To the design office,

We sell and hire out machines to demolition contractors. More and more of their work is inside buildings, where nobody should stand beside the breaker. We need a remote-controlled tracked demolition robot with a hydraulic breaker, about 200 a year.

It should be in the 1,600 kg class, and weigh no more than 2,000 kg with its breaker. It must get through a 900 mm doorway; some refitting on site is acceptable for that. It must climb 25° ramps with a tool on.

The tool's tip should reach 4 m out from the slewing axis and 4.3 m up. The arm must carry tools of up to 270 kg at full reach in any direction, and the machine must turn without a stop. Ceilings are often low, so the operator needs some choice in how the arm stands. The breaker should give at least 350 J a blow.

Power is 24 kW from the site's 400 V supply, through a five-pole 63 A connector to IEC 60309. A fitter must be able to switch the mains off and padlock them from outside. The stop button, or a lost radio link, must stop all movement, and a burst hose must not drop the arm.

Expect concrete dust, spray water, falling rubble and constant hammering. Contractors repair on site with hand tools, so worn joints, hoses and valves must be within reach.

This is a middle-priced product. Price counts, but a day's standstill costs our customers more than a better joint. Processes and suppliers are up to you.

**Design reasoning**

**What the brief loads onto the machine**

Four cases size the structure:
- a 270 kg tool at full reach over the side
- the chisel jammed while the turret slews
- the machine rocking on two diagonal feet
- about 21 blows a second

I take the tool's centre as 0.4 m beyond its tilt pin, which puts it 3.69 m from the slewing axis.

**Standing, reaching and getting through the door**

1. **Four folding legs, not the tracks, carry the working machine.**
   - The tracks' outer edges lie 540 mm out. There the tool needs the machine's own centre 270 × 3.15 / 1,600 = 0.53 m inside the edge, so practically on the axis. With the arm stretched, that takes a counterweight. With the legs up a stretched arm would tip the machine, so leg switches and arm angle sensors must make the controller keep it drawn in then, and keep the legs down while it is stretched. This protection is missed: the safe reach has to be worked out for the narrow track setting and the 25° ramp, and so have the places and leads of switches and sensors.
   - The feet lie 252 + 622 × cos 7° = 869 mm out, and the centre may then move 0.39 m toward the arm. I estimate 0.2 m.
   - Each 70 mm leg cylinder lifts 69 kN × 116 / 622 = 12.9 kN at the foot. With the tool out over one corner and the machine rocking on that diagonal, that foot bears about 14 kN. This puts 20 MPa in the cylinder, held by a valve set at 27 MPa.

2. **Bolted spacers set the track width.** Sliding track frames would add wearing guides and cylinders for an occasional doorway. A 150 mm spacer on each side gives 1,080 mm over the tracks; without them it is 780 mm. The hood's side bolts are then the widest point, at 801 mm.

3. **The arm has three links and a tilting tool.** Two links of 1.2 m would also reach 4 m, but each place and angle of the chisel would then fix the elbow, perhaps in the ceiling. Links of 810, 1,370 and 898 mm leave the operator a choice. Fully stretched, the tip is 426 + 592 + 1,370 + 898 + 1,183 = 4,469 mm out.

**Force at each axis**

4. **Oil drives every axis.** The breaker needs oil anyway, so one 24 kW motor turns one load-sensing pump: 47 cm³ × 1,470 rpm = 69 l/min. At 18 MPa that is 20.7 kW of oil power.
   - Shoulder: tool and arm need about 12 kN·m at full reach. The 89 mm cylinder pulls 84 kN on a 234 mm lever, 19.7 kN·m.
   - Elbow: about 9.2 kN·m is needed. The worst place is the folded end, where the lever is only 162 mm; 69 kN still gives 11.2 kN·m.
   - Arm 3: about 3.8 kN·m is needed. At its shortest lever, 101 mm, 90 kN gives 9.1 kN·m.
   - Tilt: an estimated 12 kN is needed from a cylinder that pulls 49 kN.
   - Slew: tool and arm have some 4,600 kg·m². Reaching 36°/s in one second takes 2.9 kN·m. With the chisel jammed, arm 2 reaches an estimated 300 MPa at 4.5 kN·m. The motor's peak of 1,000 N·m × 93 / 17 = 5.5 kN·m would make that 367 MPa, above S355's yield. Relief valves at the slew's ports, set at 10 MPa, must therefore hold it to 400 cm³ × 10 MPa / 2π × 93 / 17 = 3.5 kN·m, which leaves a sixth for losses.
   - Tracks: a 25° ramp needs 1,870 × 9.81 × sin 25° = 7.8 kN. Two drives of 1,200 N·m on a 137.5 mm radius pull 17.5 kN.

5. **Holding valves sit on the cylinders.** The arm's weight changes sides within its range, so each arm cylinder has one on both ports. A standing leg only pushes, and has one. On its way up or down its own weight pulls, and a burst hose could drop it: a second valve, on the rod's side, isn't in the model yet and has to be worked out.

**Joints that live with hammering**

6. **Pins are wedged into their collars.** A plain pin behind a keeper plate has play, and the blows would widen it. Here a bolt and cap at each end drive a slit sleeve up a 12° cone. Main pins are 45 mm, the others 35 mm, in hardened 42CrMo4 running in greased bronze bushes. The hardest-pushed 35 mm pins, at the shoulder's cylinder, see up to 6,221 × 27 / (2 × 959) = 88 MPa of shear, when a load drives the oil to the holding valves' 27 MPa. Hand tools release them. Only the two tool pins are plain, behind a lock, since they come out at every change of tool.

7. **The arm is made of S355 boxes.** The slew twists them when the chisel jams, and an open section would be soft in twist. The webs of arm 1 therefore turn in to its bosses, and arm 2's floor rises to meet its top.

8. **The chassis is a torsion box between the legs.** The lower valves need an opening in its belly. I keep it to 330 × 176 mm with R56 corners in 9.53 mm plate, and set the hatch's bolts outside it.

9. **The turret turns on a 716 mm slewing ring with inner teeth.** A rotary union on the axis passes oil to the chassis; plain hoses would limit the turn. The slew motor's bore and the ring's seat are milled in one set-up, which fixes the tooth play.

10. **The bulkhead is boxed to the deck.** It carries cooler, cabinet, roof and tail. Two stays and a brace tie it down over the ring. I estimate its first natural frequency at 36 Hz.

**The breaker**

11. **Differential areas drive the piston.** Its steps of 67 and 62 mm leave 507 mm². At 16 MPa over a 52 mm stroke that is 422 J, or about 400 J after losses. A ductile iron body with cored galleries holds a hardened liner, piston and spool. A separate back head closes it, so the tool plate bears no oil pressure.

**Hoses and mains**

12. **Hoses pass beside the joints.** Those for the outer arm and the tool loop under the hood, run up both sides of arm 1, pass a clamp on each side of arm 2 and mostly end at quick couplings. The tilt cylinder's pair enters arm 3 through a grommet near the wrist's axis.

13. **The main breaker stands beside the inlet.** Its handle is turned and padlocked through the tail cover, and nothing under the hood is live when it is off. Behind the tail cover, the inlet and its lead to the breaker stay live until the cable is unplugged. The stop button and the receiver's stop contacts lie in both channels of a safety relay, which drops the motor's contactor and the valves' supply.

**Making 200 a year**

- Plate: laser-cut, bent and welded S355; the pedestal's thick flange is plasma-cut. No press tools pay at this volume.
- Bosses and collars: turned with a small bore and finished in line after welding, because welding pulls them out of line.
- Pins, bushes, rollers and the breaker's piston, liner and spool: turned; pins, piston, liner and spool are then hardened and ground.
- Skirts and breaker body: sand-cast ductile iron. The skirts take the knocks low down.
- Hood and tail: 4 mm ASA, thermoformed, since one-sided moulds suit these numbers.
- Bought: motor, pump, valves, slewing ring, union, track drives, tracks, tensioners, cooler, accumulator and electrics except the valve board.

**Assembly and service**

1. Weld the chassis; bolt on spacers and track frames; lever on the tracks.
2. Pin on leg cylinders, legs and guards. Raise the lower valves on their hatch, then fit the union.
3. Fit slewing ring, turret frame and slew drive.
4. Pin on the arm, link by link, with its cylinders, then hitch and breaker.
5. Fit cooler, mains inlet, pump unit, tank, valve bank, skirts and cabinet.
6. Fit lamps, hood and tail. Hoses and leads go in before the covers close.

For service, the lower valves drop out with their hatch, the filter lifts out of the tank's top, and two screws free the lock of the tool's pins.

**Check against the brief**

- Mass: 1,600 kg, and 1,800 kg with the breaker, by estimate. To be weighed.
- 900 mm doorway: met at 801 mm, with the spacers out.
- 25° ramp: pull met, 17.5 against 7.8 kN. Grip and balance to be tested.
- Reach: met, 4.47 m out against 4 m, and 744 + 715 + 1,317 + 898 + 1,183 = 4,857 mm up against 4.3 m.
- 270 kg at full reach: cylinder forces met at their worst places. Stability to be tested. Protection from tipping with the legs up: missed.
- Endless slewing: met within the machine, with no stop in ring, hoses or wires. The trailing mains cable is plugged into the turret, so it winds up and must be freed by turning back. With the cable on, the brief's endless turn is missed: does the buyer accept that, or pay for an inlet and main breaker on the chassis and a 63 A slip ring, if room can be found for them?
- Choice of arm posture: met by the third link.
- 350 J a blow: about 400 J calculated. To be tested.
- 24 kW, 400 V, 63 A inlet: met. At a usual efficiency of 0.92 and power factor of 0.85 the motor draws 24,000 / (√3 × 400 × 0.92 × 0.85) = 44 A. That is very close to the soft starter's 45 A, whose size must be settled by the motor's rated current.
- Padlocked mains: met.
- Stops and burst hose: provided for. To be tested.
- Dust, water and rubble: to be tested.
- Constant hammering: not shown for the arm. An hour brings 21 × 3,600 = 75,600 blows, so the fatigue of its welds has to be worked out.
- Repair with hand tools: met for pins, hoses and valves. Pressed bushes need a puller.
- Price: not costed.

Weak spots, of which I accept only the third:
- With the chisel jammed at the slew's limit of 3.5 kN·m, arm 2 reaches an estimated 300 × 3.5 / 4.5 = 233 MPa, barely the usual 1.5 under yield. On an estimate that margin isn't shown; strain gauges on arm 2 with the chisel jammed must confirm it.
- The belly reaches an estimated 324 MPa on two diagonal feet. That is only 1.1 under yield, where I allow 355 / 1.5 = 237 MPa: missed. A thicker plate or a welded frame round the opening has to be worked out, with room for the hoses and mount bolts beside it, at some weight.
- The breaker takes 65 of the 69 l/min, so the arm moves slowly while it hammers.
- Twice the blow rate, 42 Hz, lies near the bulkhead's 36 Hz, and meets it when the arm's share of the oil slows the breaker to 18 blows a second. Stiffer stays or a thicker bulkhead, to lift it clear above 42 Hz, have to be worked out before release. A hammering test must then show that the bulkhead lasts.

The model that follows has neither the tip protection, nor a stronger belly, nor a stiffer bulkhead, nor the legs' second holding valves, nor a slip ring for the mains. The first four hold up its release; the last waits for the buyer. Its slew is still entered at 4.5 kN·m, and 5.5 at peak, and its valve bank without the slew's relief valves, which must be ordered with it. Until they are entered, the slew's limit holds up the release too.

design.py (build123d, millimetres) builds the pieces and their assembly, and ends with product, the parts list, where each made piece names the folder of its shop programs. Part 1 of 6:

FILE: design.py
"""Remote-controlled tracked demolition robot, 1,600 kg class, standing on its outriggers with a hydraulic breaker."""
import math
from functools import cache

from build123d import *

# Machine coordinates: X forward, Y to the left, Z up, from the floor under the slew axis.
# Each arm link has a side view of its own: X along the link from its pivot, Y up, Z along the pins.

# ---------------------------------------------------------------- Stock and standards
T3, T5, T6, T10, T13, T16, T19, T25, T32 = 3.04, 4.76, 6.35, 9.53, 12.7, 15.88, 19.05, 25.4, 31.75  # plate
BEND = {T3: 5, T5: 8, T6: 12, T10: 22, T13: 38}  # inside radius for each plate
PITCH = {3: 0.5, 4: 0.7, 5: 0.8, 6: 1, 8: 1.25, 10: 1.5, 12: 1.75, 16: 2, 20: 2.5}
CLEAR = {3: 3.4, 4: 4.5, 5: 5.5, 6: 6.6, 8: 9, 10: 11, 12: 13.5, 16: 17.5, 20: 22}
HEX = {6: (10, 4, 5.2), 8: (13, 5.3, 6.8), 10: (16, 6.4, 8.4), 12: (18, 7.5, 10.8), 16: (24, 10, 14.8), 20: (30, 12.5, 18)}  # across flats, head, nut
WASHERS = {"Large washer": (8.4, 24, 2), "Heavy washer": (10.5, 25, 4), "Washer M12": (13, 24, 2.5)}  # ISO 7093 on plastic, DIN 7349 on the motor's feet, ISO 7089
LOCK_NUT = {8: 9.2, 16: 19.6, 20: 24}  # ISO 7040, over the nylon ring
THIN_NUTS = {"Weld nut": (8, 14, 6.5), "Tool coupler nut": (24, 36, 10), "Small coupler nut": (16, 22, 8), "Stop button nut": (22, 28, 5)}  # thread, across flats, height
GROMMETS = {15: (T6, 10.4), 20: (T16, 11.6), 24: (T6, 16), 44: (T6, 34), 56: (T10, 46), 60: (T13, 48), 100: (T6, 90)}  # hole: plate, bore
NIPPLE = 6  # DIN 3405 flush grease nipple, M6
EDGE = 1  # lead-in chamfer
LEAD_IN, LEAD_ANGLE = 1.5, 20  # the cone that eases an O-ring into its bore: wider at the mouth, and degrees a side
CENTRE_HOLE = 5  # 60 degrees, for the tailstock
WELD_GAP = 0.4  # between a boss and the hole that it is welded into

# ---------------------------------------------------------------- Axes: pose and range, each from the link before
ARM1_ANGLE, ARM1_RANGE = 117, (43, 134)
ARM2_ANGLE, ARM2_RANGE = -76, (-134, -44)
ARM3_ANGLE, ARM3_RANGE = -82, (-100, 23)
TILT_ANGLE, TILT_RANGE = -49, (-101, 45)
LEG_SWING = 116
SHOULDER = (426, 744)
ARM1_LENGTH, ARM2_LENGTH, ARM3_LENGTH = 810, 1370, 898
TURRET_PIN = (120, 815)  # cylinder 1
ARM1_EAR, ARM1_FOOT = (880, 115), (-96, -115)  # cylinders 1 and 2
ARM2_LIFT, ARM2_BELLY = (302, -100), (590, -100)  # cylinders 2 and 3
ARM3_HORN, ARM3_EAR = (161, -178), (18, 155)  # cylinders 3 and 4
ROCKER_PIVOT, ROCKER_ROD, ROCKER_LENGTH = (797, 0), (229, 57), 293
LINK_LENGTH, HITCH_PIN = 206, (47, 194)

# ---------------------------------------------------------------- Pivots
PIN, MAIN_PIN, PIN_PLAY = 35, 45, 0.06
PIN_CONE, PIN_TAPER, PIN_SHORT = 16, 12, 2  # each end: the cone's length and degrees a side, and how far it ends inside its collar
SLEEVE_LENGTH, SLEEVE_PROUD, SLEEVE_SLIT = 15, 0.8, 2.4  # the cap drives a slit sleeve up the cone, which wedges the pin fast in its collar
BUSH_SEAT, MAIN_BUSH_SEAT, BUSH_GRIP, BUSH_CLOSES = 41, 52, 0.08, 0.06  # the bore closes so much when the bush is pressed in
BUSH_LENGTH, MAIN_BUSH_LENGTH = 30, 42
COLLAR, MAIN_COLLAR, EYE, EYE_FLAT = 62, 76, 70, 29
EYE_WIDTH, SHORT_EYE_WIDTH, MAIN_BOSS_WIDTH = 100, 70, 128
COLLAR_IN, MAIN_COLLAR_IN = 51, 65  # inner faces, from the middle of the arm
NARROW_HALF, WIDE_HALF = COLLAR_IN + T19, MAIN_COLLAR_IN + T19  # outer faces
CAP, MAIN_CAP, CAP_THICK, FLUSH_CAP_THICK, PIN_THREAD, PIN_THREAD_DEPTH = 40, 50, 6, 7, 16, 28
FLUSH_THREAD = 12

# ---------------------------------------------------------------- Cylinders
PRESSURE, RELIEF = 18, 21  # MPa
BARREL = {70: 82.55, 80: 95.25, 89: 101.6}  # honed bore: tube
RODS, FINE_PITCH = {70: (38.1, 27), 80: (38.1, 27), 89: (44.45, 33)}, 2  # bore: rod and its thread
ROD_BEVEL, CAP_BEVEL = 9, 5  # 45 degrees, filled by the welds
BASE_CAP_END, BASE_SPIGOT, PISTON_LENGTH = 39, 5, 32
GLAND_IN, GLAND_OUT, GLAND_THREAD, GLAND_STEP = 30, 8, 15, 5
STOP_TUBE = 32  # keeps cylinder 2's piston away from its gland
SEAL_CORD, SEAL_DEPTH, SEAL_WIDTH = 4, 3.2, 5  # static O-rings and their grooves
GLAND_SEAL, BACK_UP = -28, 1.5  # lower edge of the gland's outer groove, and its further width for a spiral back-up ring on the air side, ISO 3601-4 T1
U_CUP, WIPER, STEP_SEAL, PISTON_SEAL, ROD_BAND, PISTON_BAND = (4, 6.3), (4, 5), (5.35, 4.2), (5.5, 4.2), (1.55, 9.7), (1.55, 5.6)  # grooves: depth and width
WIPER_LIP, LIP_SQUEEZE, BAND_GAP = (2, 3), 0.12, 0.15  # the bands keep metal so far from metal
GLAND_GROOVES, PISTON_GROOVES = (-27, -13, 0), (7.5, 15, 21)  # lower edges: band, U-cup, wiper; band, seal, band
NECK_RADIUS, NECK_DEPTH, NECK_CORD, NECK_SEAT = 2.5, 1.5, 2.5, (0.5, 5)  # the round undercut behind the rod's thread holds an O-ring; seat: over the thread, and deep
NECK_LEAD_IN = 0.7  # the cone at the seat's mouth opens wider than the free O-ring
PISTON_SPANNER = (8, 8)  # holes for the pin spanner, which tightens it to 600 Nm: bore and depth
PORT_THREAD, PORT_PITCH, PORT_STUD, PORT_BOSS, PORT_HEIGHT, PORT_HOLE = 16, 1.5, 11.5, 24, 19, 10  # ISO 6149-3 stud end
PORT_CONES = {16: (17.8, 2.4), 48: (50.4, 3.1)}  # ISO 6149-1: mouth and depth of the 15 degree seat for the stud's O-ring
BASE_PORT, HEAD_PORT = 52, 36  # from the base pin, and from the barrel's end
ELBOW_SIZE, ELBOW_REACH, HOLDING_VALVE = 20, 24, (76, 15)  # the valve's length and half width

# ---------------------------------------------------------------- Arm
ARM_HALF, ARM2_HALF, ARM3_TIP_HALF, ARM3_TAPER = 62.5, 76, 47.5, (300, 590)
ARM1_OUTLINE = ((*ARM1_FOOT, 45), (130, -210, -150), (ARM1_LENGTH, 0, 56), (*ARM1_EAR, 44), (560, 458, -400), (0, 0, 58))
ARM2_OUTLINE = ((0, 0, 60), (*ARM2_LIFT, 50), (*ARM2_BELLY, 50), (880, -460, -400), (ARM2_LENGTH, 0, 60))
ARM3_OUTLINE = ((0, 0, 55), (-20, -190, -125), (*ARM3_HORN, 42), (470, -358, -300), (*ROCKER_PIVOT, 56), (ARM3_LENGTH, 0, 46), (*ROCKER_PIVOT, 56), (300, 305, -250), (*ARM3_EAR, 42))
ROCKER_TIE = (149, 41)  # 5 clear of arm 3 when cylinder 4 is shut
ROCKER_OUTLINE = ((0, 0, 38), (146, -178, -192), (ROCKER_LENGTH, 0, 38), (*ROCKER_ROD, 40), (150, -4, 106))
ARM1_FRONT, ARM1_BACK = ((68, -52), (740, -50)), ((72, 44), (738, 44))  # webs, by their lower face; from these knees they turn in to the bosses
ARM2_TOP, ARM2_FLOOR, ARM2_KEEL = ((50, 48), (1294, 48)), ((150, -48), (1252, -48)), ((304, -146), (588, -146))
FLOOR_ENDS = 135, 70  # degrees at which arm 2's floor rises from its knees to the top, clear of arms 1 and 3
KEEL_NOTCH = (106, 96)  # cylinder 2 sinks into it when the arm is folded: length and width
ARM3_TOP, ARM3_FLOOR = ((190, 43), (835, 43)), ((262, -140), (352, -50, 250), (835, -50))
TILT_HOSES_AT, TILT_HOSE_HOLE = (120, 15), 56  # cylinder 4's hoses go in through arm 3's left side
LINK_TUBE = (76.2, 38.1, 4.76)
GUARD_ROOF, GUARD_SKIRT, GUARD_EAR, GUARD_HOLE = EYE / 2 + T32, -46, 38, 49.2  # from cylinder 4's axis
BASE_GUARD_HALF, ROD_GUARD_HALF, BASE_GUARD_END, ROD_GUARD_END = 75, 80, 510, 500
GUARD_RAIL, GUARD_SHOE, SHOE_PLAY = (-36, 540), (40, 40), 0.5  # the base guard's lower edge and its end; the shoe's place from the rod guard's end, and its length
GUARD_BLOCK, GUARD_SCREWS = (30, 56), (-16, 16)
GUARD_CAP_STEP, GUARD_CAP, GUARD_CUP = (48, 10), (60, 8), 38  # step and flange: diameter and length; the cup takes the bolt's head
CLAMP_AT, CLAMP_ENDS, CLAMP_GAP, CLAMP_BLOCK = 372, (-72, 44), 30, (25, T16)
VANE_AT, VANE_SKEW, VANE_LENGTH, VANE_HEIGHT, VANE_SCREWS = 490, -28, 290, 68, ((-22, 22), (26,))
SHIELD, SHIELD_HALF = (830, 1210), 178
COUPLER_WALL, COUPLER_SCREWS = 905, ((965, 8), (1055, 8))
BIG_COUPLER, SMALL_COUPLERS = (22, 135), ((-32, 140), (-78, 128), (-128, 112))  # height, and distance from the arm's middle
GREASE_WAY, GREASE_HOSE, GREASE_HOLE = (44, 106), 10, 15
SPARE_COUPLERS, DUST_CAP = ((0, 1), (1, 1), (2, -1)), (30, 24, 3)  # which small one, and on which side; cap: diameter, length and end
BIG_THREAD, SMALL_THREAD, BIG_COUPLING, SMALL_COUPLING, COUPLER_STUD = 24, 16, 38, 26, 20

# ---------------------------------------------------------------- Hitch and breaker
CHEEK_IN = 80
TOOL_FACE, TOOL_AXIS = 140, 90  # tool plate from the tilt pin, along and across
CHEEK_OUTLINE = ((TOOL_FACE, -48), (TOOL_FACE, 228), (*HITCH_PIN, 52), (-20, 118, -42), (-15, -6, 80))
CHEEK_HORN = ((-60, -10), (-94, -10), (-97, 46, 3), (-81, 48, 3), (-78, 30, 4), (-60, 30))
TOOL_PIN_HEAD, TOOL_PIN_LEDGE, TOOL_PIN_NOSE, PULLER_THREAD = (64, 12), (20, 5), (27, 14), (12, 18)  # the ledge begins so far from the axis, and is so thick
LOCK_SCREWS, LOCK_PLAY = ((48, 72), (58, 112)), 0.4
LOCK_OUTLINE = ((-42, -30), (-34, -54, 14), (38, -54, 14), (46, -30)), ((25, 40, 12), (-35, 38, 12))  # its two flanks, from halfway between the pins
FLANGE_OUTLINE = ((-185, 0), (-182, 120), (-154, 149), (-62, 149), (-58, 88), (42, 88), (46, 149), (154, 149), (182, 120), (185, 0))
BOLT_SEAT, PORT_FACES, BREAKER_THREAD = 141, (36, 25), 21
TOOL_THREAD, TAIL_STUD, TAIL_COLLAR = 27, {27: 16, 16: 12}, 4  # ISO 9974-2 stud ends M27 x 2 and M16 x 1.5, with their lengths
BREAKER_STOCK = 3  # on the casting's machined faces
FLANGE_THICK, FLANGE_BOLTS = 36, ((-158, 158), (-122, -42, 42, 122))
BREAKER_ROWS = ((-30, -88, 124, 86, 46, 46), (-140, -86, 118, 83, 52, 52), (-385, -76, 104, 75, 46, 52), (-440, -75, 102, 72, 20, 52), (-606, -75, 96, 69, 18, 50))  # z, back, front, half width, rear and front corner
BREAKER_SCOOP, GUARD_LUG, GUARD_LUG_HALF = ((130, -366), (78, -428, 70), (76, -612), (130, -612)), ((-70, -262), (-130, -262, 8), (-130, -288, 12), (-70, -342)), 40
COLLAR_ROWS = ((-600, -70, 72, 65, 16, 16), (-620, -85, 83, 75, 16, 16), (-689, -85, 83, 75, 16, 16), (-695, -82, 80, 72, 14, 14))
PORT_PAD, PORT_PAD_HALF, PAD_BLEND = ((-62, -140, 24), (-16, -186, 24), (38, -140, 24)), 126, ((60, 38, 52), (122, 4, 48))  # the blend runs forward: y, length, height
VALVE_SCREWS, TOOL_PORT, SMALL_PORTS, TOOL_PORT_Z = ((-62, -142), (40, -142), (-16, -186)), (-36, 107), ((-2, -107), (24, -107)), -118
COUNTERBORE = (18, 10.5)  # for an M10 cap screw
ACCUMULATOR_AT, ACCUMULATOR_FACE, ACCUMULATOR_BOLTS = -185, -104, 112
ACCUMULATOR_POCKET, ACCUMULATOR_WAY = (84, 30), 22
RETAINER_Y, RETAINER_Z, RETAINER, RETAINER_BAR, LOCK_PIN, LOCK_HOLE = 33, -551, (14, 52), 50.8, (-62, 12), 13
CHISEL, CHISEL_TIP, CHISEL_TOP, CHISEL_LIFT = 65, -1030, -460, 42
NOSE_BUSH, NOSE_BUSH_IN, NOSE_BUSH_OUT = 90, 100, 44
CHISEL_HEAD, THRUST_BUSH, THRUST_ENDS, THROAT = (54, 45), 88, (-452, -522), 76
LINER, LINER_BORE, LINER_TOP, LINER_END, ROOM, ROOM_ENDS = 100, 70, -26, -312, 82, (-150, -298)  # the liner is wider over and under the hammer's lands
GALLERIES = {"return": (-98, -116), "blow": (-132, -150), "feed": (-174, -198), "drain": (-224, -238), "pilot": (-257, -271), "lift": (-296, -312)}  # cored round the liner
GALLERY_BORE, BYPASS, BYPASS_ANGLE = 116, (66, 80, 24), 128  # from radius, to radius, width
LINER_SEALS = (-90, -126.5, -164.5, -215.5, -250, -284)  # lower edges
LINER_HOLES = {"blow": (-141, 16, 4), "drain": (-234, 8, 2), "pilot": (-260, 8, 2), "lift": (-304, 12, 4)}  # height, bore, number
CONTROL_GROOVES, CONTROL_DEPTH = ((-242, -230), (-264, -252)), 3  # drain and pilot, inside the liner
SPOOL_AT, SPOOL, SPOOL_WAIST, SPOOL_STEM, SPOOL_FLOOR, SPOOL_STROKE, SPOOL_GALLERY = 82, 28, 16, 20, -234, 14, 40
SPOOL_STEPS, SPOOL_LENGTH, SPOOL_DUCT = (36, 76, 96, 134), 172, (10, 64, 6)  # from its foot; duct: bore, floor, cross hole
SPOOL_WAY, PLUG_POT, CUSHION, CUSHION_PLAY = 22, 14, 3, 0.15  # a spigot on each end of the spool enters these bores, and the oil that it shuts in brakes it
PLUG_END, PLUG_SEAL = -92, -42
HEAD_DEPTH, HEAD_THICK, HEAD_LOBES, HEAD_SCREWS, HEAD_GAP = 19, 18.5, (76, 25), (128, 8, 22.5), 1  # the back head lies sunk in the flange
CAP_END, CAP_ROOM, CAP_GUIDE, CAP_SEALS = -132, 74, 32, (-124, -112)  # lower edges of the inner and the outer groove
GREASE_DUCTS, GREASE_SHAFT, GREASE_ANGLE, GREASE_INLET, GREASE_OUTLET = (16, 12.5), (82, 25, 330), -36, (-4, -145), (49.5, -460)  # across and slanting; shaft: radius, bore, depth
GREASE_LEVELS, BUSH_GROOVES, BUSH_HOLES = (-477, -660), ((3, 8), (1.5, 8)), 6  # of the thrust bush and the nose bush; outer and inner groove: depth and width
NOSE_DUCT, NOSE_PLUG, GREASE_POCKET = (61, -497), (18, 8), 20  # forward of the axis, and its upper end; DIN 906 thread and length
PAD_BORE, PAD_DEPTH, PAD_AT, FEED_WAY, RESTRICTOR, FACE_SEAL = 24, 66, -162, 16, 4.5, 26  # the restrictor in the return sets the working pressure
HAMMER_NECK, HAMMER_TAIL, HAMMER_LANDS, HAMMER_WAIST, HAMMER_LENGTH, HAMMER_PLAY = 67, 62, (108, 160, 196, 226), 63, 335, 0.06  # from its striking face
GUIDE_LENGTH, GUIDE_SEALS, DASHPOT = 50, (3, 12, 20), (70.08, 22)  # lower edges of wiper, step seal and O-ring; bore and depth
# Feed pressure always lifts the hammer on 323 mm2, and presses the spool down on its stem. After 46 mm the lower land lets it into the pilot gallery: the spool rises, and turns
# the 829 mm2 over the hammer from return to feed. 6 mm before the blow the hammer's waist drains the pilot gallery, and the spool falls. On a blank blow the land brakes in the dashpot.
BREAKER_PRESSURE = 16  # MPa at 65 l/min: 52 mm of stroke, 9.4 m/s and 400 J, 21 times a second

# ---------------------------------------------------------------- Chassis, slew and tracks
CHASSIS_HALF, CHASSIS_TOP, CHASSIS_LOW, CHASSIS_END_LOW, CHASSIS_RAKE = 141, 496, 313, 352, 420
PEDESTAL, PEDESTAL_TOP, PEDESTAL_FLANGE, FLANGE_FACED = 565, 534, (633, 524), 23.5
PEDESTAL_DRAINS, PEDESTAL_DRAIN = (45, 135, 225, 315), (28, 24)  # arches on the deck, through which the gear's tub drains and is flushed: width and height
RING_OUTSIDE, RING_RACE, RING_HEIGHT, RING_BAND, RING_BOLTS = 716, 645, 56, 44.5, 36  # catalogue size 0644
RING_SEAT, RING_SEAT_DEPTH = (638, 716.2), 1.5  # milled into the welded deck; its rim centres the outer ring
OUTER_CIRCLE, INNER_CIRCLE, OUTER_FIRST = 690, 605, 5
RING_NIPPLES = 4
SOCKET_HOLE, DECK_PLUG = 32, (44, 4, 14)  # the inner ring's bolts pass under it; its plug: flange, thickness and stem
MODULE, RING_TEETH, PINION_TEETH, BACKLASH, PINION_WIDTH, PINION_HUB = 6, 93, 17, 0.5, 40, (62, 30)
HOB_FILLET = ((0, 2.9), (0.5, 1.55), (1.8, 0.5), (3.1, 0.1), (4.4, 0))  # over the pinion's root circle: height, degrees
SLEW_PILOT, SLEW_BOLTS, SLEW_SHAFT, SLEW_KEY = 125, 160, 40, (12, 23.3)  # orbital motor, standard four-bolt flange
KEYWAY_PLAY = 0.12  # the hub's keyway is D10, for a DIN 6885 key of h9
SHAFT_SHORT = 0.2  # so that the cap bears on the pinion's hub
UNION, UNION_BOLTS, UNION_NECK, UNION_PORTS = 110, 160, 80, 48
UNION_DRIVE, UNION_PIN, UNION_BUSH, UNION_FLOAT = 124, 12, 20, 6  # two pins in rubber bushes turn the spindle, whose flange stays clear of the deck
SECTION_PITCH, PORT_ROWS = 38, 40  # of both valve blocks
LOWER_VALVES, LOWER_BOLTS, LOWER_COILS = (90, 360, 80, 100), ((115, 335), (-55, 55)), 58
VALVE_HATCH, VALVE_HATCH_BOLTS, TRACK_HOSE_HOLE = (48, 402, 122), ((70, 380), (-108, 108)), (-350, 395)
BELLY_OPENING = 30, 8, 56  # room at the lower valves' ends and sides, and the radius of the corners, round which the chassis' twist flows
TRACK_Y, TRACK_Z, TRACK_WIDTH, TRACK_PITCH, TRACK_LINKS, SPROCKET_TEETH = 425, 303, 230, 48, 60, 18
TRACK_INSIDE, TRACK_BACK, TRACK_OUTSIDE, GUIDE_LUG = 131, 149, 167, (14, 30, 113)
FRAME_HALF, FRAME_TOP, FRAME_LOW, FRAME_REAR, FRAME_NOSE = 60, 70, -63, -326, 600
FRAME_END_PROUD = 4  # the plate that shuts the frame's rear end stands over its top and side, for the weld
FRAME_RIB, RIB_HEIGHT = ((-150, 47), (-310, 47), (-450, 90), (-528, 90)), 38  # inner face; over and under the drive, on the side toward the chassis
ROLLERS, ROLLER, ROLLER_WAIST, ROLLER_TREAD, ROLLER_WIDTH = (-258, -18, 223), 100, 58, 20, 106
AXLE, AXLE_SEAT, AXLE_BUSH_LENGTH, AXLE_SEAL, AXLE_SEAL_SEAT = 25, 31, 25, (5, 7), 7.5  # shaft seals 25 x 35 x 7
IDLER_RIM, IDLER_HUB, IDLER_WIDTH = 24, 76, 78
YOKE_BACK, YOKE_HEIGHT, TENSIONER_WALL, GUIDE_RAIL, RAIL_WIDTH, RAIL_PLAY = 340, 70, 118, (340, 560), 14, 0.8
IDLER_TRAVEL, IDLER_CLEAR = 45, 8  # rearward, for recoil and to slacken the track, whose lugs need 28
HATCH_AT, HATCH_SCREWS, HATCH_SIZE = (65, 18), 82, (126, 54)
HUB_FACE, HUB_COVER, HUB_PLUGS = 68, 124, (88, 3, 50)
DRIVE_BODY, DRIVE_BOLTS, DRIVE_FLANGE, SPROCKET_BOLTS, SPROCKET_TIP = 146, 172, 196, 172, 146
MOUNT_TUBE, MOUNT_Z, MOUNT_FLANGE, MOUNT_BOLTS = (203.2, 76.2, 6.35), 332, (150, 285, 428), ((-128, 128), (335, 405))
MOUNT_PINS, MOUNT_PIN = ((-128, 128), (370,)), (20, 28)  # spring pins take the track's twist off the bolts
SPACER = 150  # taken out on each side for the 780 setting

# ---------------------------------------------------------------- Outriggers, each in its own plane: outward and up from the hinge
LEG_HINGE, LEG_SKEW = (847, 252, 390), 7
LEG_BASE_PIN, LEG_ROD_PIN, GUARD_PIVOT = (-40, 165), (618, -270), (-208, 193)
BRACKET_IN, BRACKET_LOW, BRACKET_TOP = 45, -45, 212
BRACKET_HALF, BRACKET_ROOF, BRACKET_WEB, WEB_SLOT = 195, (156, 199), -118, (30, 10, 125)  # floor; roof's half width and height; the webs stand in line with the chassis' sides
BRACKET_WINDOW, BRACKET_COVER, COVER_Z, COVER_SCREW = (56, 66), (100, 92), 35, 78
LEG_COLLAR_IN, LEG_COLLAR_LENGTH, HINGE_COLLAR_IN, HINGE_BOSS = 36, 25, 73, (40, 72)
HINGE_NIPPLE, GREASE_GROOVE, GREASE_CROSS = 25, (0.7, 4), 3  # along the boss; the bush's two grooves, and the hole between them
LEG_BACK, LEG_SLOPE, LEG_LENGTH, LEG_HALF, LEG_TAPER = (285, 74), -39, 503, 78, 3.2
LEG_OUTLINE = ((675, -355.47), (562, -355.47), (560, -312, 22), (490, -300, 40), (-78, -22, 46), (8, 106, 14), (180, 50, 40), (250, 50, 10))
LEG_BELLY, LEG_END = ((95, -100), (470, -283)), 661
BELLY_NOTCH, BELLY_HOLE = (120, 48), 87  # the cylinder's elbow, hose and holding valve sink into them when the leg is folded
LEG_NIPPLE = 90  # round the cylinder's eyes: under the guard, and behind the foot
TIE_DOWN = ((536, -235), (526, -214), (508, -207), (496, -219), (509, -238))
FOOT_AT, FOOT_FLAT, FOOT_TOE, FOOT_WIDTH, SOLE, FOOT_SCREWS = 622, 72, 44, 146, 25, (-62, 62)
SOLE_HALF, SOLE_SLEEVE, SLEEVE_FLANGE = 122, (13, 13), (19, 2)  # the screws clamp through steel: diameter and length of each
SOLE_GRIP, SOLE_SQUEEZE = 0.4, 1.5  # of the rubber, round the sleeve and under its flange
LEG_GUARD_HALF, LEG_GUARD_KNEE, LEG_GUARD_START, LEG_GUARD_LAP, GUARD_JOURNAL, GUARD_PLAY = 96, (95, 220), -180, 15, 20, 0.8

# ---------------------------------------------------------------- Turret and hood
DECK_HALF, DECK_REAR, DECK_CORNER, DECK_NOSE, DECK_NOTCH = 370, (-690, 150), -565, 645, (372, 96)
CHEEK_PLATE_IN, CHEEK_ENDS, CHEEK_HOLLOW = 66.5, (-135, 370), (42, 735, -48)  # its tail spreads the lift of cylinder 1 over the deck
HOSE_WINDOW, PRESSURE_HOLE = (180, 660, 292, 738, 30), (225, 790)
EDGE_GUARD = 2, 8  # rubber U profile in the right cheek's window, over whose edge the arm draws its hoses: wall and legs
BULKHEAD_X, FAN_AT, FAN, MOTOR_WINDOW, AIR_AT = -545, 880, 360, (-335, 720, -240, 900, 20), (-305, 955)
STAY_IN, STAY_FRONT, STAY_WINDOWS = 50, -341, ((-488, -388), ((745, 865), (910, 1030)), 30)  # two stays box the bulkhead to the deck over the slew ring; the fan draws through their windows
STAY_LEADS_AT, STAY_HOLE = (-438, 1168), 100
SPANNER_SLOT = (-505, 661, -364, 697, 12)  # a ring spanner swings 35 degrees through both stays on the motor's inner rear foot
BRACE_PROUD, BRACE_ARM, BRACE_NOSE, BRACE_BOLTS = 4, (998, 1102), -235, ((-305, -252), (1014, 1086))  # the plate that shuts the box, and whose arm holds the cabinet at its middle
BRACE_DRAINS, BRACE_SLOT = (30, 24), 4  # arches over two of the ring's bolts: from the middle, and wide; the bolts' play in their slots
HOOD_REAR, HOOD_SLOT, HOOD_LOW, HOOD_WALL, HOOD_TURN = -545, 145, 690, 4, 250
HOOD_CREASE, HOOD_FALL, HOOD_CROWN, HOOD_BELT = 1117, 4, 3, 830
HOOD_SIDE, HOOD_NOSE = 393, 670
# Waterlines of the hood: height over the crease, half width, start of the corner, nose
DOME = ((0, 393, 250, 615), (30, 382, 238, 574), (60, 371, 222, 526), (88, 360, 198, 468), (110, 350, 168, 408), (125, 339, 135, 350), (134, 324, 100, 290), (137, 304, 65, 230))
DOME_INSIDE = ((-2, 389, 250, 611.3), (28.5, 378, 240, 569), (58.5, 367, 224, 520.5), (86, 356.5, 200, 462.5), (107.5, 347, 169, 402.5), (122, 336.5, 135, 344.5), (130.5, 322, 98, 284.5), (133, 304, 65, 230))
TAIL_CREASE, TAIL_FALL, TAIL_LOW = 1164, 3, 622
TAIL_TURN, TAIL_FLAT, TAIL_FULL = 540, 90, 0.4  # in plan it stays within R718, and passes the folded legs' guards at R724
# Waterlines of the tail: height over the crease, half width, nose
TAIL = ((0, 395, 709), (14, 390, 706), (30, 384, 702), (60, 373, 693), (88, 362, 682), (110, 352, 669), (125, 341, 654), (134, 326, 633), (137, 306, 606))
TAIL_INSIDE = ((-0.5, 391, 705), (13, 386.1, 702.1), (28.5, 380.5, 698.3), (58.5, 369.5, 689.3), (86, 358.5, 678.6), (107.5, 349, 666), (122, 338.5, 651), (130.5, 323.5, 630), (133, 305.5, 605.5))
SIDE_PANEL, PANEL_DEPTH, PANEL_EDGE = ((-700, 738, 30), (125, 738, 30), (238, 868, 50), (208, 1050, 30), (-700, 1112, 30)), 7, 16
# Openings in the front corners, as seen along the diagonal
LAMP_WINDOW = ((52, 866, 12), (-325, 860, 12), (-304, 1030, 12), (84, 1042, 12))
HOOD_STEP = ((182, 680), (70, 824, 25), (-520, 824))
SCOOP, SCOOP_ROWS = ((108, 690, 14), (-290, 690, 14), (-290, 800, 14), (42, 800, 14)), ((692, 0), (712, 9), (786, 9), (796, 0))
HOOD_SCREWS, HOOD_SCREW_Z, ROOF_SCREWS, ROOF_SCREW_Y = (-440, 40), 712, (-500, -380), 178
ROOF, ROOF_HALF, ROOF_FLAT, SOCKET_AT, SOCKET = (-578, -345), 205, 80, -475, (100, 80, 32)
SKIRT_LOW, SKIRT_PROUD, SKIRT_LEDGE, SKIRT_BOLTS = 596, 6, 342, ((-524, 356), (-90, 356), (330, 352), (590, 206))
SKIRT_FLANGE, SKIRT_SPOT_FACE = 10, (20, 1.5)  # the ledge as cast, and the seats that are milled into it for the bolts' heads: diameter and depth
TAIL_POST, TAIL_FACE = 159, 708.03
TAIL_POSTS, TAIL_VENTS, CORNER_VENT = ((-50, 50), (650, 1108)), (215, 740, 40, 9, 22), ((305, 740), (305, 1030), 34)
LAMP_WALL, LAMP_AT, LAMP, LAMP_BEZEL, LAMP_FOOT = 466, (238, 945), (74, 58), (84, 96, 30), ((488, 200), (488, 248))
GRILLE_LOW, GRILLE_PITCH, GRILLE_BARS, GRILLE_RAKE, GRILLE_DEPTH, GRILLE_ENDS, GRILLE_POSTS = 878, 23, 7, 5.5, 22, (332, 186), (345, 190, 160)  # side, front and middle post: from the middle, across its own plane
GRILLE_BOLTS, LAMP_STAY_WINDOW = ((588, 892), (560, 1006)), ((492, 904, 12), (562, 904, 12), (540, 994, 12), (492, 994, 12))

# ---------------------------------------------------------------- Power unit and electrics
MOTOR_Y, MOTOR_HEIGHT, MOTOR_ENDS, MOTOR_SIZE, MOTOR_FEET, MOUNT_HEIGHT = -217, 160, (-520, -60), 290, ((-374, -164), (-127, 127)), 25  # IEC 160M feet, 254 x 210
MOTOR_BOLTS, MOTOR_SPIGOT, MOTOR_SHAFT, SHAFT_END, MOTOR_FOOT, BELL_LENGTH = 215, 180, 42, 114, 18, 170  # face flange FT215, shaft 42 x 110
ROTOR, ROTOR_CORE, ROTOR_JOURNAL, ROTOR_END = 160, (-310, -110), 45, -430
PUMP_PILOT, PUMP_BOLTS, PUMP_SHAFT, PUMP_REACH, PUMP_LENGTH = 101.6, 146, 25.4, 46, 205  # SAE B-B, two bolts
TANK_X, TANK_Y, TANK_HEIGHT, TANK_BOLTS = (-500, 10), (112, 336), 450, ((-518, 136), (-518, 244), (28, 204), (28, 312))
TANK_THREAD, TANK_STUD, TANK_PORT, TANK_BOSS = 48, 21.5, (-68, 50), (66, 12, 56, 10)  # ISO 6149 port, M48 x 2; boss and its spigot: diameter and length
SUCTION_BORE, SUCTION_HOSE, SUCTION_ELBOW, SUCTION_RISE, PUMP_INLET = 38, 51, (36, 50), 30, (-116, 100)  # 69 l/min flow at 1 m/s; elbow: height and reach
FILTER_AT, FILTER_BOLTS, BREATHER_AT, GAUGE_AT = (-275, 225), 126, (-160, 250), (-80, 215)  # the filter lifts out in front of the roof
DRAINS = ((-35, 290), (-85, 290), (-135, 305))  # from the cases of the pump, the slew motor and the track drives
VALVE_BANK, VALVE_BOLTS, INLET_PLATE = (70, 330, 150, 330, 150), ((108, 292), (168, 312)), 32
VALVE_SECTIONS = ("slew", "cylinder 1", "cylinder 2", "cylinder 3", "tool", "cylinder 4")  # three on each side of the inlet plate
GREASE_AT, GREASE_BOLTS = (392, 212), (-72, 72)
COOLER, COOLER_BOLTS = (225, 675, 1085, 110), ((-205, 205), (700, 960))
COOLER_HOLES, LEAD_HOLE = ((130, 1165), (205, 1160)), (18, 1116)
CABINET_AT, CABINET, CABINET_BOLTS, LID_SCREWS = (-240, 985), (440, 230, 150), ((-95, 5), (40, 125)), (90, 350)
BOARD_SIZE, BOARD_AT, BOARD_HOLES, STANDOFF = (150, 100), (100, -50), ((-69, 69), (-44, 44)), 10
SUPPLY_SOCKET, CONTROL_SOCKET, VALVE_SOCKET, MACHINE_SOCKET = (64, 20), (-5, 40), (10, -38), (-66, -10)
SWITCHGEAR = {"Mains terminals": (352, -62, 85, 72, 70), "Contactor": (345, 15, 122, 55, 120), "Soft starter": (345, 72, 125, 45, 106),
              "Power supply": (185, 62, 124, 65, 127), "Safety relay": (200, 14, 100, 22.5, 120), "Controller": (66, 52, 45, 100, 100)}  # x, y, length, width, height
CABINET_GLANDS = ((32, -62, 45), (32, 72, 50), (20, -70, 126), (25, -25, 126))  # thread, across, height
LID_PLAY, LID_SLOT = 0.6, 2  # a side, over the welded and coated box; the front screws' further play in their slots
LID_SHOULDER, LID_THREAD, LID_HEAD = (5, 5), (4, 8), (9, 4)  # the lid's screws, ISO 7379 form: diameter and length of each
GASKET, GASKET_GAP = (10, 8), 6  # the lid's foam, wide and thick; it is squeezed by a quarter
FRAME_EARTH, TRAY_EARTH, LID_EARTH, EARTH_STUD = (-115, 1235), (250, -70), (60, -70), 16
STOP_HOLE, INLET_OPENING = 22.5, 136  # room for the coupler's locking ring
RECEIVER_AT, STOP_AT, INLET_AT, INLET_SCREWS = (-262, 1198), (0, 1100), (-135, 1150), ((-57, 57), (-42, 56))  # IEC 60309 inlet, 63 A
INLET_MOUTH, INLET_LEAN, EARTH_GLAND = (74, 112), 45, (-20, 32)  # mouth: up and rearward; it leans, so that the coupler passes over the folded legs
MAINS_LEAD, MAINS_GLAND, GLAND_REACH, GLAND_PLAY, MAINS_LINK = 22, 32, 34, 4, (1170, 26)  # the link from the inlet to the main breaker: height, and behind the bulkhead
MAIN_BREAKER_AT, MAIN_BREAKER, MAIN_BREAKER_SCREWS, MAINS_OUT = (30, 1185), (150, 100, 110), ((-67, 67), (-42, 42)), 20  # its box: width, height and depth; its outgoing gland, right of the middle
HANDLE, HANDLE_OPENING, PADLOCK = (56, 64, 34), 92, 8.5  # dial, grip and height; it is turned and locked through the tail cover

STANDING, HANGING = (Align.CENTER, Align.CENTER, Align.MIN), (Align.CENTER, Align.CENTER, Align.MAX)


# ---------------------------------------------------------------- Sketching and drilling

def polar(radius, angle, centre=(0, 0)):
    return centre[0] + radius * math.cos(math.radians(angle)), centre[1] + radius * math.sin(math.radians(angle))


def heading(a, b):
    return math.degrees(math.atan2(b[1] - a[1], b[0] - a[0]))


def circle_of(diameter, count, first=0, centre=(0, 0)):
    return [polar(diameter / 2, first + 360 * k / count, centre) for k in range(count)]


def grid(xs, ys):
    return [(x, y) for x in xs for y in ys]


def both(value):
    return -value, value


def tan(angle):
    return math.tan(math.radians(angle))


def rounded_path(corners, closed):
    """Lines through corners (x, y) or (x, y, radius)."""
    points, runs = [Vector(c[0], c[1]) for c in corners], []
    for k, corner in enumerate(corners):
        here = points[k]
        if len(corner) < 3 or not corner[2]:
            runs.append((here, None, here))
            continue
        back, on = (points[k - 1] - here).normalized(), (points[(k + 1) % len(points)] - here).normalized()
        half = math.radians(back.get_angle(on)) / 2
        leg = corner[2] / math.tan(half)
        runs.append((here + back * leg, here + (back + on).normalized() * (corner[2] / math.sin(half) - corner[2]), here + on * leg))
    edges = []
    for k, (start, middle, end) in enumerate(runs):
        edges += [Edge.make_three_point_arc(start, middle, end)] if middle else []
        if closed or k + 1 < len(runs):
            edges.append(Edge.make_line(end, runs[(k + 1) % len(runs)][0]))
    return Wire(edges)


def facing_up(wire):
    face = Face(wire)
    return face if face.normal_at().Z > 0 else -face


def outline(*corners):
    """A sketch through corners (x, y) or (x, y, radius)."""
    return facing_up(rounded_path(corners, True))


def panel(x0, y0, x1, y1, radius=0):
    return outline((x0, y0, radius), (x1, y0, radius), (x1, y1, radius), (x0, y1, radius))


def lobed(*lobes):
    """A sketch drawn anticlockwise round lobes (x, y, radius); a negative radius is a hollow, and (x, y) a corner."""
    lobes, tangents, edges = [(Vector(c[0], c[1]), c[2] if len(c) > 2 else 0) for c in lobes], [], []
    for (a, ra), (b, rb) in zip(lobes, lobes[1:] + lobes[:1]):
        out = (b - a).normalized().rotate(Axis.Z, -math.degrees(math.acos((ra - rb) / (b - a).length)))
        tangents.append((a + out * ra, b + out * rb))
    for k, (start, end) in enumerate(tangents):
        if lobes[k][1]:
            edges.append(Edge.make_tangent_arc(tangents[k - 1][1], tangents[k - 1][1] - tangents[k - 1][0], start))
        edges.append(Edge.make_line(start, end))
    return facing_up(Wire(edges))


def slot(a, b, width):
    return lobed((*a, width / 2), (*b, width / 2))


def strip(corners, thickness):
    """The section of bent plate that lies to the left of a path through corners (x, y) or (x, y, inside radius)."""
    points, near, far = [Vector(c[0], c[1]) for c in corners], [], []
    lefts = [(b - a).normalized().rotate(Axis.Z, 90) for a, b in zip(points, points[1:])]
    for k, corner in enumerate(corners):
        before, after = lefts[max(k - 1, 0)], lefts[min(k, len(lefts) - 1)]
        shifted = points[k] + (before + after) * (thickness / (1 + before.dot(after)))
        turns_left, radius = before.cross(after).Z > 0, corner[2] if len(corner) > 2 else 0
        near.append((corner[0], corner[1], radius and radius + thickness * turns_left))
        far.append((shifted.X, shifted.Y, radius and radius + thickness * (not turns_left)))
    return outline(*near, *far[::-1])


def turned(*corners):
    """The half section, as (radius, z), of a piece that is round about Z."""
    return Plane.XZ * outline(*corners)


def sleeve(outside, bore, length, edge=EDGE, lead=EDGE, start=0):
    """The half section of a tube with chamfered ends."""
    r, ri, end = outside / 2, bore / 2, start + length
    return turned((ri + lead, start), (r - edge, start), (r, start + edge), (r, end - edge), (r - edge, end), (ri + lead, end), (ri, end - lead), (ri, start + lead))


def holes(diameter, points, plane=Plane.XY, depth=None):
    """Holes right through the piece, or so deep under the plane."""
    with Locations(*[plane.location * Pos(*p) for p in points]):
        if depth:
            Cylinder(diameter / 2, depth, align=HANGING, mode=Mode.SUBTRACT)
        else:
            Cylinder(diameter / 2, 4000, mode=Mode.SUBTRACT)


def blind_taps(size, points, depth, plane=Plane.XY, pitch=None):
    """Blind threads under the plane, each with its core hole and the drill's point."""
    pitch = pitch or PITCH[size]
    core, floor = round(size - pitch + 1e-6, 1) / 2, depth + 2 * pitch
    for point in points:
        place = plane.location * Pos(*point)
        revolve(place * turned((0, 0), (size / 2, 0), (size / 2, -depth), (core, -depth), (core, -floor), (0, -floor - core / tan(59))), Axis(place), mode=Mode.SUBTRACT)


def centre_hole(z):
    revolve(turned((0, z), (CENTRE_HOLE / 2, z), (0, z - CENTRE_HOLE / 2 / tan(30))), mode=Mode.SUBTRACT)


def ring_groove(inner, outer, low, high):
    revolve(Plane.XZ * panel(inner, low, outer, high), mode=Mode.SUBTRACT)


def seal_groove(diameter, low, size=(SEAL_DEPTH, SEAL_WIDTH), outside=False):
    """A groove in a bore of that diameter, or in the outside of what runs in it."""
    depth, width = size
    ring_groove(*sorted(diameter / 2 + (-step if outside else step) for step in (-1, depth)), low, low + width)


def lead_in(diameter, z, way, x=0, wider=LEAD_IN):
    """The cone at the mouth of a bore that runs up (1) or down (-1) from z."""
    r, end = diameter / 2, z + way * wider / tan(LEAD_ANGLE)
    revolve(Pos(x, 0) * turned((0, z), (r + wider, z), (r, end), (0, end)), Axis((x, 0, 0), (0, 0, 1)), mode=Mode.SUBTRACT)


def port_cone(size, top):
    (mouth, depth), r = PORT_CONES[size], size / 2
    foot = mouth / 2 - depth * tan(15)
    revolve(turned((0, top), (mouth / 2, top), (foot, top - depth), (r, top - depth - foot + r), (0, top - depth - foot + r)), mode=Mode.SUBTRACT)


def cut(sketch, plane=Plane.XY, depth=None):
    """A window right through the piece, or so deep under the plane."""
    extrude(plane * sketch, depth or 2000, dir=-plane.z_dir, both=not depth, mode=Mode.SUBTRACT)


def keep(sketch, plane=Plane.XY):
    """Trims the piece to an outline."""
    extrude(plane * sketch, 2000, both=True, mode=Mode.INTERSECT)


def block(x0, x1, y0, y1, z0, z1, radius=0, mode=Mode.ADD):
    extrude(Plane.XY.offset(z0) * panel(x0, y0, x1, y1, radius), z1 - z0, dir=(0, 0, 1), mode=mode)


def rod(diameter, start, end, mode=Mode.ADD):
    way = Vector(end) - Vector(start)
    with Locations(Plane(start, z_dir=way).location):
        Cylinder(diameter / 2, way.length, align=STANDING, mode=mode)


# ---------------------------------------------------------------- Sizes that follow from the ones above

def swung(point, angle, origin=(0, 0)):
    """A point of a link that is turned by angle about origin."""
    return polar(math.hypot(*point), angle + heading((0, 0), point), origin)


def rocker_angle(tilt):
    pin = swung(HITCH_PIN, tilt, (ARM3_LENGTH, 0))
    span = math.dist(ROCKER_PIVOT, pin)
    return heading(ROCKER_PIVOT, pin) + math.degrees(math.acos((ROCKER_LENGTH ** 2 + span ** 2 - LINK_LENGTH ** 2) / (2 * ROCKER_LENGTH * span)))


class Ram:
    """A cylinder between a pin on one link and a pin that swings with the next. ports: their angles round the barrel; flow: of its valve, l/min; pulls: the work stretches it."""

    def __init__(self, name, bore, base, rod_pin, angle, limits, ports, flow, stop=0, pulls=False):
        self.name, self.bore, self.base, self.ports, self.flow, self.tube = name, bore, base, ports, flow, BARREL[bore]
        self.pulls, (self.rod, self.thread) = pulls, RODS[bore]
        self.area = math.pi * (bore ** 2 - self.rod ** 2 * pulls) / 4
        self.length, self.angle = math.dist(base, rod_pin(angle)), heading(base, rod_pin(angle))
        spans = [math.dist(base, rod_pin(a)) for a in limits]
        self.shut, self.open = math.floor(min(spans)), math.ceil(max(spans))
        self.swing = [heading(base, rod_pin(limits[0] + (limits[1] - limits[0]) * k / 20)) - self.angle for k in range(21)]
        self.stroke, self.stop, piston_end = self.open - self.shut, stop, BASE_CAP_END + BASE_SPIGOT + PISTON_LENGTH
        self.barrel_end = piston_end + stop + self.stroke + GLAND_IN
        self.rod_length = self.shut - EYE_FLAT - piston_end


RAM1 = Ram("Cylinder 1", 89, TURRET_PIN, lambda a: swung(ARM1_EAR, a, SHOULDER), ARM1_ANGLE, ARM1_RANGE, (90, 90), 35, pulls=True)
RAM2 = Ram("Cylinder 2", 70, ARM1_FOOT, lambda a: swung(ARM2_LIFT, a, (ARM1_LENGTH, 0)), ARM2_ANGLE, ARM2_RANGE, (270, 90), 35, STOP_TUBE)
RAM3 = Ram("Cylinder 3", 80, ARM2_BELLY, lambda a: swung(ARM3_HORN, a, (ARM2_LENGTH, 0)), ARM3_ANGLE, ARM3_RANGE, (-90, 0), 35)
RAM4 = Ram("Cylinder 4", 70, ARM3_EAR, lambda a: swung(ROCKER_ROD, rocker_angle(a), ROCKER_PIVOT), TILT_ANGLE, TILT_RANGE, (-90, -50), 25, pulls=True)
LEG_RAM = Ram("Leg cylinder", 70, LEG_BASE_PIN, lambda a: swung(LEG_ROD_PIN, a), 0, (0, LEG_SWING), (-90, -90), 15)

LEAD_LENGTH = LEAD_IN / tan(LEAD_ANGLE)
RING_LOW = PEDESTAL_TOP + FLANGE_FACED
RING_TOP = RING_LOW + RING_HEIGHT
DECK_LOW = RING_TOP - RING_SEAT_DEPTH
DECK_TOP = DECK_LOW + T16
PINION_X = -MODULE * (RING_TEETH - PINION_TEETH) / 2
PINION_LOW = RING_LOW + 4
KEYWAY = SLEW_KEY[0] + KEYWAY_PLAY
MOTOR_Z = DECK_TOP + MOUNT_HEIGHT + MOTOR_HEIGHT
TANK_TOP = DECK_TOP + T5 + TANK_HEIGHT + T10
WHEELBASE = (TRACK_LINKS - SPROCKET_TEETH) * TRACK_PITCH / 2
FRAME_IN = FRAME_HALF - T6
ROLLER_Y = ROLLER / 2 - TRACK_INSIDE - 0.5  # the rollers bed into the rubber
TOOL_HALF = CHEEK_IN + T19
LEG_COLLAR_OUT, HINGE_COLLAR_OUT = LEG_COLLAR_IN + LEG_COLLAR_LENGTH, HINGE_COLLAR_IN + LEG_COLLAR_LENGTH
BRACKET_OUT, BRACKET_FLOOR = BRACKET_IN + T13, BRACKET_LOW + 3
SOLE_TOP = SOLE - LEG_HINGE[2]
LEG_GUARD_SLOPE = heading(LEG_GUARD_KNEE, LEG_BACK)

SIDE_VIEW = Plane.XZ
DIAGONAL = Plane((0, 0, 0), (-1, 1, 0), (1, 1, 0))
HOOD_TILT = Pos(0, 0, HOOD_CREASE) * Rot(0, HOOD_FALL, 0)
CREASE = Plane(HOOD_TILT * Rot(-HOOD_CROWN, 0, 0))
TAIL_PLANE = Plane(Pos(0, 0, TAIL_CREASE) * Rot(0, TAIL_FALL, 0))
INLET_PLANE = Plane((0, *INLET_MOUTH), (1, 0, 0), (0, *polar(1, INLET_LEAN)))  # its mouth, from its seat on the bulkhead
WING = Plane((0, LEG_HINGE[1], 0), (*polar(1, 90 - LEG_SKEW), 0), (*polar(1, -LEG_SKEW), 0))  # the left leg's plane, in its bracket
LEG_SPINE = Pos(*LEG_BACK) * Rot(0, 0, LEG_SLOPE)
LEG_FLANK = Plane(LEG_SPINE * Pos(0, 0, LEG_HALF) * Rot(0, LEG_TAPER, 0))


def wing_x(y, depth):
    """How far forward of the leg hinges a face of the bracket lies, at y from the middle."""
    return (y - LEG_HINGE[1]) * tan(LEG_SKEW) + depth / math.cos(math.radians(LEG_SKEW))


def leg_inside(point):
    """Half the clear width between a leg's sides."""
    along = (Vector(*point) - Vector(*LEG_BACK)).dot(Vector(*polar(1, LEG_SLOPE)))
    return LEG_HALF - along * tan(LEG_TAPER) - T6 / math.cos(math.radians(LEG_TAPER))


# ---------------------------------------------------------------- Standard parts

def make_bolt(size, length):
    flats, head, _ = HEX[size]
    with BuildPart() as bolt:
        with BuildSketch():
            RegularPolygon(flats / 2, 6, major_radius=False)
        extrude(amount=head)
        Cylinder(size / 2, length, align=HANGING)
    return bolt.part

def make_lock_nut(size):
    flats, _, height = HEX[size]
    with BuildPart() as nut:
        hexagon(flats, 0, height)
        revolve(turned((0, height), (0.47 * flats, height), (0.4 * flats, LOCK_NUT[size]), (0, LOCK_NUT[size])))
        holes(size, [(0, 0)])
    return nut.part


def make_thin_nut(thread, flats, height):
    with BuildPart() as nut:
        hexagon(flats, 0, height)
        holes(thread, [(0, 0)])
    return nut.part


def make_grease_nipple():
    with BuildPart() as nipple:
        Cylinder(NIPPLE / 2, NIPPLE, align=HANGING)
        hexagon(7, 0, 3)
        revolve(turned((0, 3), (2.5, 3), (0, 1)), mode=Mode.SUBTRACT)
    return nipple.part


def hexagon(flats, low, high, mode=Mode.ADD):
    extrude(Plane.XY.offset(low) * outline(*circle_of(flats / math.cos(math.pi / 6), 6)), high - low, dir=(0, 0, 1), mode=mode)


def make_cap_screw(size, length):
    with BuildPart() as screw:
        Cylinder({3: 5.5, 4: 7, 5: 8.5, 6: 10, 8: 13, 10: 16, 12: 18}[size] / 2, size, align=STANDING)
        Cylinder(size / 2, length, align=HANGING)
        hexagon({3: 2.5, 4: 3, 5: 4, 6: 5, 8: 6, 10: 8, 12: 10}[size], 0.45 * size, size, Mode.SUBTRACT)
    return screw.part


def make_button_screw(size, length):
    rim, top = 0.875 * size, 0.55 * size
    with BuildPart() as screw:
        revolve(turned((0, -length), (size / 2, -length), (size / 2, 0), (rim, 0), (rim, 0.4 * top, 0.25 * size), (0.4 * rim, top), (0, top)))
        hexagon(math.floor(0.67 * size), 0.3 * top, top, Mode.SUBTRACT)
    return screw.part


def make_countersunk_screw(size, length):
    with BuildPart() as screw:
        revolve(turned((0, -length), (size / 2, -length), (size / 2, -0.62 * size), (1.12 * size, 0), (0, 0)))
        hexagon(math.floor(0.67 * size), -0.4 * size, 0, Mode.SUBTRACT)
    return screw.part


def make_shoulder_screw():
    """z = 0 is the step that seats on the work."""
    with BuildPart() as screw:
        Cylinder(LID_THREAD[0] / 2, LID_THREAD[1], align=HANGING)
        Cylinder(LID_SHOULDER[0] / 2, LID_SHOULDER[1], align=STANDING)
        top = LID_SHOULDER[1] + LID_HEAD[1]
        rod(LID_HEAD[0], (0, 0, LID_SHOULDER[1]), (0, 0, top))
        hexagon(2.5, top - 2.5, top, Mode.SUBTRACT)
    return screw.part


def make_washer(bore, outside, thickness):
    with BuildPart() as washer:
        Cylinder(outside / 2, thickness, align=STANDING)
        holes(bore, [(0, 0)])
    return washer.part


def make_grommet(hole):
    plate, bore, neck = GROMMETS[hole][0], GROMMETS[hole][1] / 2, hole / 2
    with BuildPart() as grommet:
        revolve(turned((bore, -3), (neck, -3), (neck + 1.5, 0), (neck, 0), (neck, plate), (neck + 3, plate), (neck + 3, plate + 3, 1.5), (bore, plate + 3)))
    return grommet.part


def make_edge_guard():
    (x0, y0, x1, y1, radius), (wall, leg) = HOSE_WINDOW, EDGE_GUARD
    window = lambda by: panel(x0 - by, y0 - by, x1 + by, y1 + by, radius + by)
    with BuildPart() as guard:
        extrude(window(0), T16)
        for z in -wall, T16:
            extrude(Pos(0, 0, z) * window(leg), wall)
        cut(window(-wall))
    return guard.part


def make_o_ring(bore, cord):
    with BuildPart() as ring:
        Torus((bore + cord) / 2, cord / 2)
    return ring.part


def make_lip_seal(inside, groove):
    """U-cups, step seals, piston seals and shaft seals as they are sold: the lips, which look down, spread wider than their groove is deep."""
    (depth, width), r = groove, inside / 2
    spread = depth * LIP_SQUEEZE / 2
    with BuildPart() as ring:
        revolve(turned((r - spread, 0.2), (r + 0.3 * depth, 0.2), (r + depth / 2, width / 2), (r + 0.7 * depth, 0.2), (r + depth + spread, 0.2), (r + depth, width), (r, width)))
    return ring.part


def make_wiper(diameter):
    """Its lip stands up out of the groove."""
    (depth, width), (gap, lip), r = WIPER, WIPER_LIP, diameter / 2
    spread = depth * LIP_SQUEEZE / 2
    with BuildPart() as ring:
        revolve(turned((r + 0.5, 0), (r + depth + spread, 0), (r + depth + spread, width), (r + gap - 0.2, width), (r + 0.6, width + lip), (r - spread, width + lip)))
    return ring.part


def make_band(inside, groove):
    """Guide tape, laid round its groove."""
    depth, width = groove
    with BuildPart() as band:
        revolve(Plane.XZ * panel(inside / 2, 0.05, inside / 2 + depth, width - 0.05))
    return band.part


def make_tube(outside, bore, length, edge=EDGE):
    """Collars, bosses, bushes and spacers."""
    with BuildPart() as tube:
        revolve(sleeve(outside, bore, length, edge, edge))
    return tube.part


def make_flat(x0, y0, x1, y1, thickness):
    """Plain webs and rails."""
    with BuildPart() as flat:
        extrude(panel(x0, y0, x1, y1), thickness)
    return flat.part


def make_box_tube(size, length):
    width, height, wall = size
    with BuildPart() as tube:
        block(-width / 2, width / 2, -height / 2, height / 2, 0, length, 2 * wall)
        block(wall - width / 2, width / 2 - wall, wall - height / 2, height / 2 - wall, 0, length, wall, Mode.SUBTRACT)
    return tube.part


# ---------------------------------------------------------------- Pivots

def make_pin(size, half, thread=PIN_THREAD):
    """A ground pin between collars whose outer faces lie half from its middle. Both ends are tapered and tapped."""
    radius, end = (size - PIN_PLAY) / 2, half - PIN_SHORT
    tip = radius - PIN_CONE * tan(PIN_TAPER)
    with BuildPart() as pin:
        revolve(turned((0, -end), (tip, -end), (radius, PIN_CONE - end), (radius, end - PIN_CONE), (tip, end), (0, end)))
        for way in both(1):
            blind_taps(thread, [(0, 0)], PIN_THREAD_DEPTH, Plane((0, 0, way * end), z_dir=(0, 0, way)))
    return pin.part


def make_pin_sleeve(size, slit=True):
    """As it sits in its collar, whose outer face lies at z = 0."""
    r, low = size / 2, SLEEVE_PROUD - SLEEVE_LENGTH
    bore = lambda z: r - PIN_PLAY / 2 - (z + PIN_SHORT + PIN_CONE) * tan(PIN_TAPER)
    with BuildPart() as bush:
        revolve(turned((bore(low), low), (r - 0.3, low), (r, low + 0.3), (r, SLEEVE_PROUD - 0.3), (r - 0.3, SLEEVE_PROUD), (bore(SLEEVE_PROUD), SLEEVE_PROUD)))
        if slit:
            block(0, size, *both(SLEEVE_SLIT / 2), low, SLEEVE_PROUD, mode=Mode.SUBTRACT)
    return bush.part


def make_narrow_pin():
    return make_pin(PIN, NARROW_HALF)


def make_wide_pin():
    return make_pin(PIN, WIDE_HALF)


def make_main_pin():
    return make_pin(MAIN_PIN, WIDE_HALF)


def make_rocker_pin():
    return make_pin(PIN, NARROW_HALF, FLUSH_THREAD)


def make_tool_pin(ledge=True):
    """z = 0 is the underside of its head, which is tapped for a puller. The tapered nose draws the bores into line."""
    (head, thick), (nose, taper), r, end = TOOL_PIN_HEAD, TOOL_PIN_NOSE, (PIN - PIN_PLAY) / 2, 2 * TOOL_HALF
    with BuildPart() as pin:
        revolve(turned((0, -thick), (head / 2 - EDGE, -thick), (head / 2, EDGE - thick), (head / 2, 0), (r, 0), (r, end), (nose / 2, end + taper), (0, end + taper)))
        blind_taps(PULLER_THREAD[0], [(0, 0)], PULLER_THREAD[1], Plane((0, 0, -thick), z_dir=(0, 0, -1)))
        centre_hole(end + taper)
        if ledge:
            block(TOOL_PIN_LEDGE[0], head, -head, head, -thick, -TOOL_PIN_LEDGE[1], mode=Mode.SUBTRACT)
    return pin.part


def make_leg_hinge_pin():
    return make_pin(PIN, HINGE_COLLAR_OUT)


def make_leg_base_pin():
    return make_pin(PIN, LEG_COLLAR_OUT, FLUSH_THREAD)


def make_leg_rod_pin():
    return make_pin(PIN, LEG_COLLAR_OUT)


def make_pin_cap():
    return make_tube(CAP, CLEAR[PIN_THREAD], CAP_THICK)


def make_main_pin_cap():
    return make_tube(MAIN_CAP, CLEAR[PIN_THREAD], CAP_THICK)


def make_flush_cap():
    """Its pilot stands in the sleeve's mouth."""
    bore, mouth, r, top = CLEAR[FLUSH_THREAD] / 2, 1.12 * FLUSH_THREAD, CAP / 2, FLUSH_CAP_THICK  # ISO 10642 head
    with BuildPart() as cap:
        revolve(turned((bore, -1), (13, -1), (13, 0), (r, 0), (r, top - EDGE), (r - EDGE, top), (mouth, top), (bore, top - mouth + bore)))
    return cap.part


def make_guard_cap():
    """A pin cap whose step carries the ear of a cylinder guard."""
    (step, length), (flange, thick), bore, cup = GUARD_CAP_STEP, GUARD_CAP, CLEAR[PIN_THREAD] / 2, GUARD_CUP / 2
    top = length + thick
    with BuildPart() as cap:
        revolve(turned((bore, 0), (step / 2 - EDGE, 0), (step / 2, EDGE), (step / 2, length), (flange / 2, length), (flange / 2, top - EDGE), (flange / 2 - EDGE, top), (cup + EDGE, top), (cup, top - EDGE),
                       (cup, CAP_THICK), (bore, CAP_THICK)))
    return cap.part


def make_bush():
    return make_tube(BUSH_SEAT + BUSH_GRIP, PIN + BUSH_CLOSES, BUSH_LENGTH, 0.5)


def make_main_bush():
    return make_tube(MAIN_BUSH_SEAT + BUSH_GRIP, MAIN_PIN + BUSH_CLOSES, MAIN_BUSH_LENGTH, 0.5)


def make_narrow_collar():
    return make_tube(COLLAR, PIN, NARROW_HALF - COLLAR_IN)


def make_wide_collar():
    return make_tube(COLLAR, PIN, WIDE_HALF - COLLAR_IN)


def make_main_collar():
    return make_tube(MAIN_COLLAR, MAIN_PIN, WIDE_HALF - MAIN_COLLAR_IN)


def make_leg_collar():
    return make_tube(COLLAR, PIN, LEG_COLLAR_LENGTH)


def make_boss(outside, seat, width):
    """Its grease hole, toward -Y, opens between the two bushes."""
    with BuildPart() as boss:
        revolve(sleeve(outside, seat, width))
        rod(NIPPLE, (0, 0, width / 2), (0, -outside, width / 2), Mode.SUBTRACT)
    return boss.part


def make_main_boss():
    return make_boss(MAIN_COLLAR, MAIN_BUSH_SEAT, MAIN_BOSS_WIDTH)


def make_tip_boss():
    return make_boss(EYE, BUSH_SEAT, EYE_WIDTH)
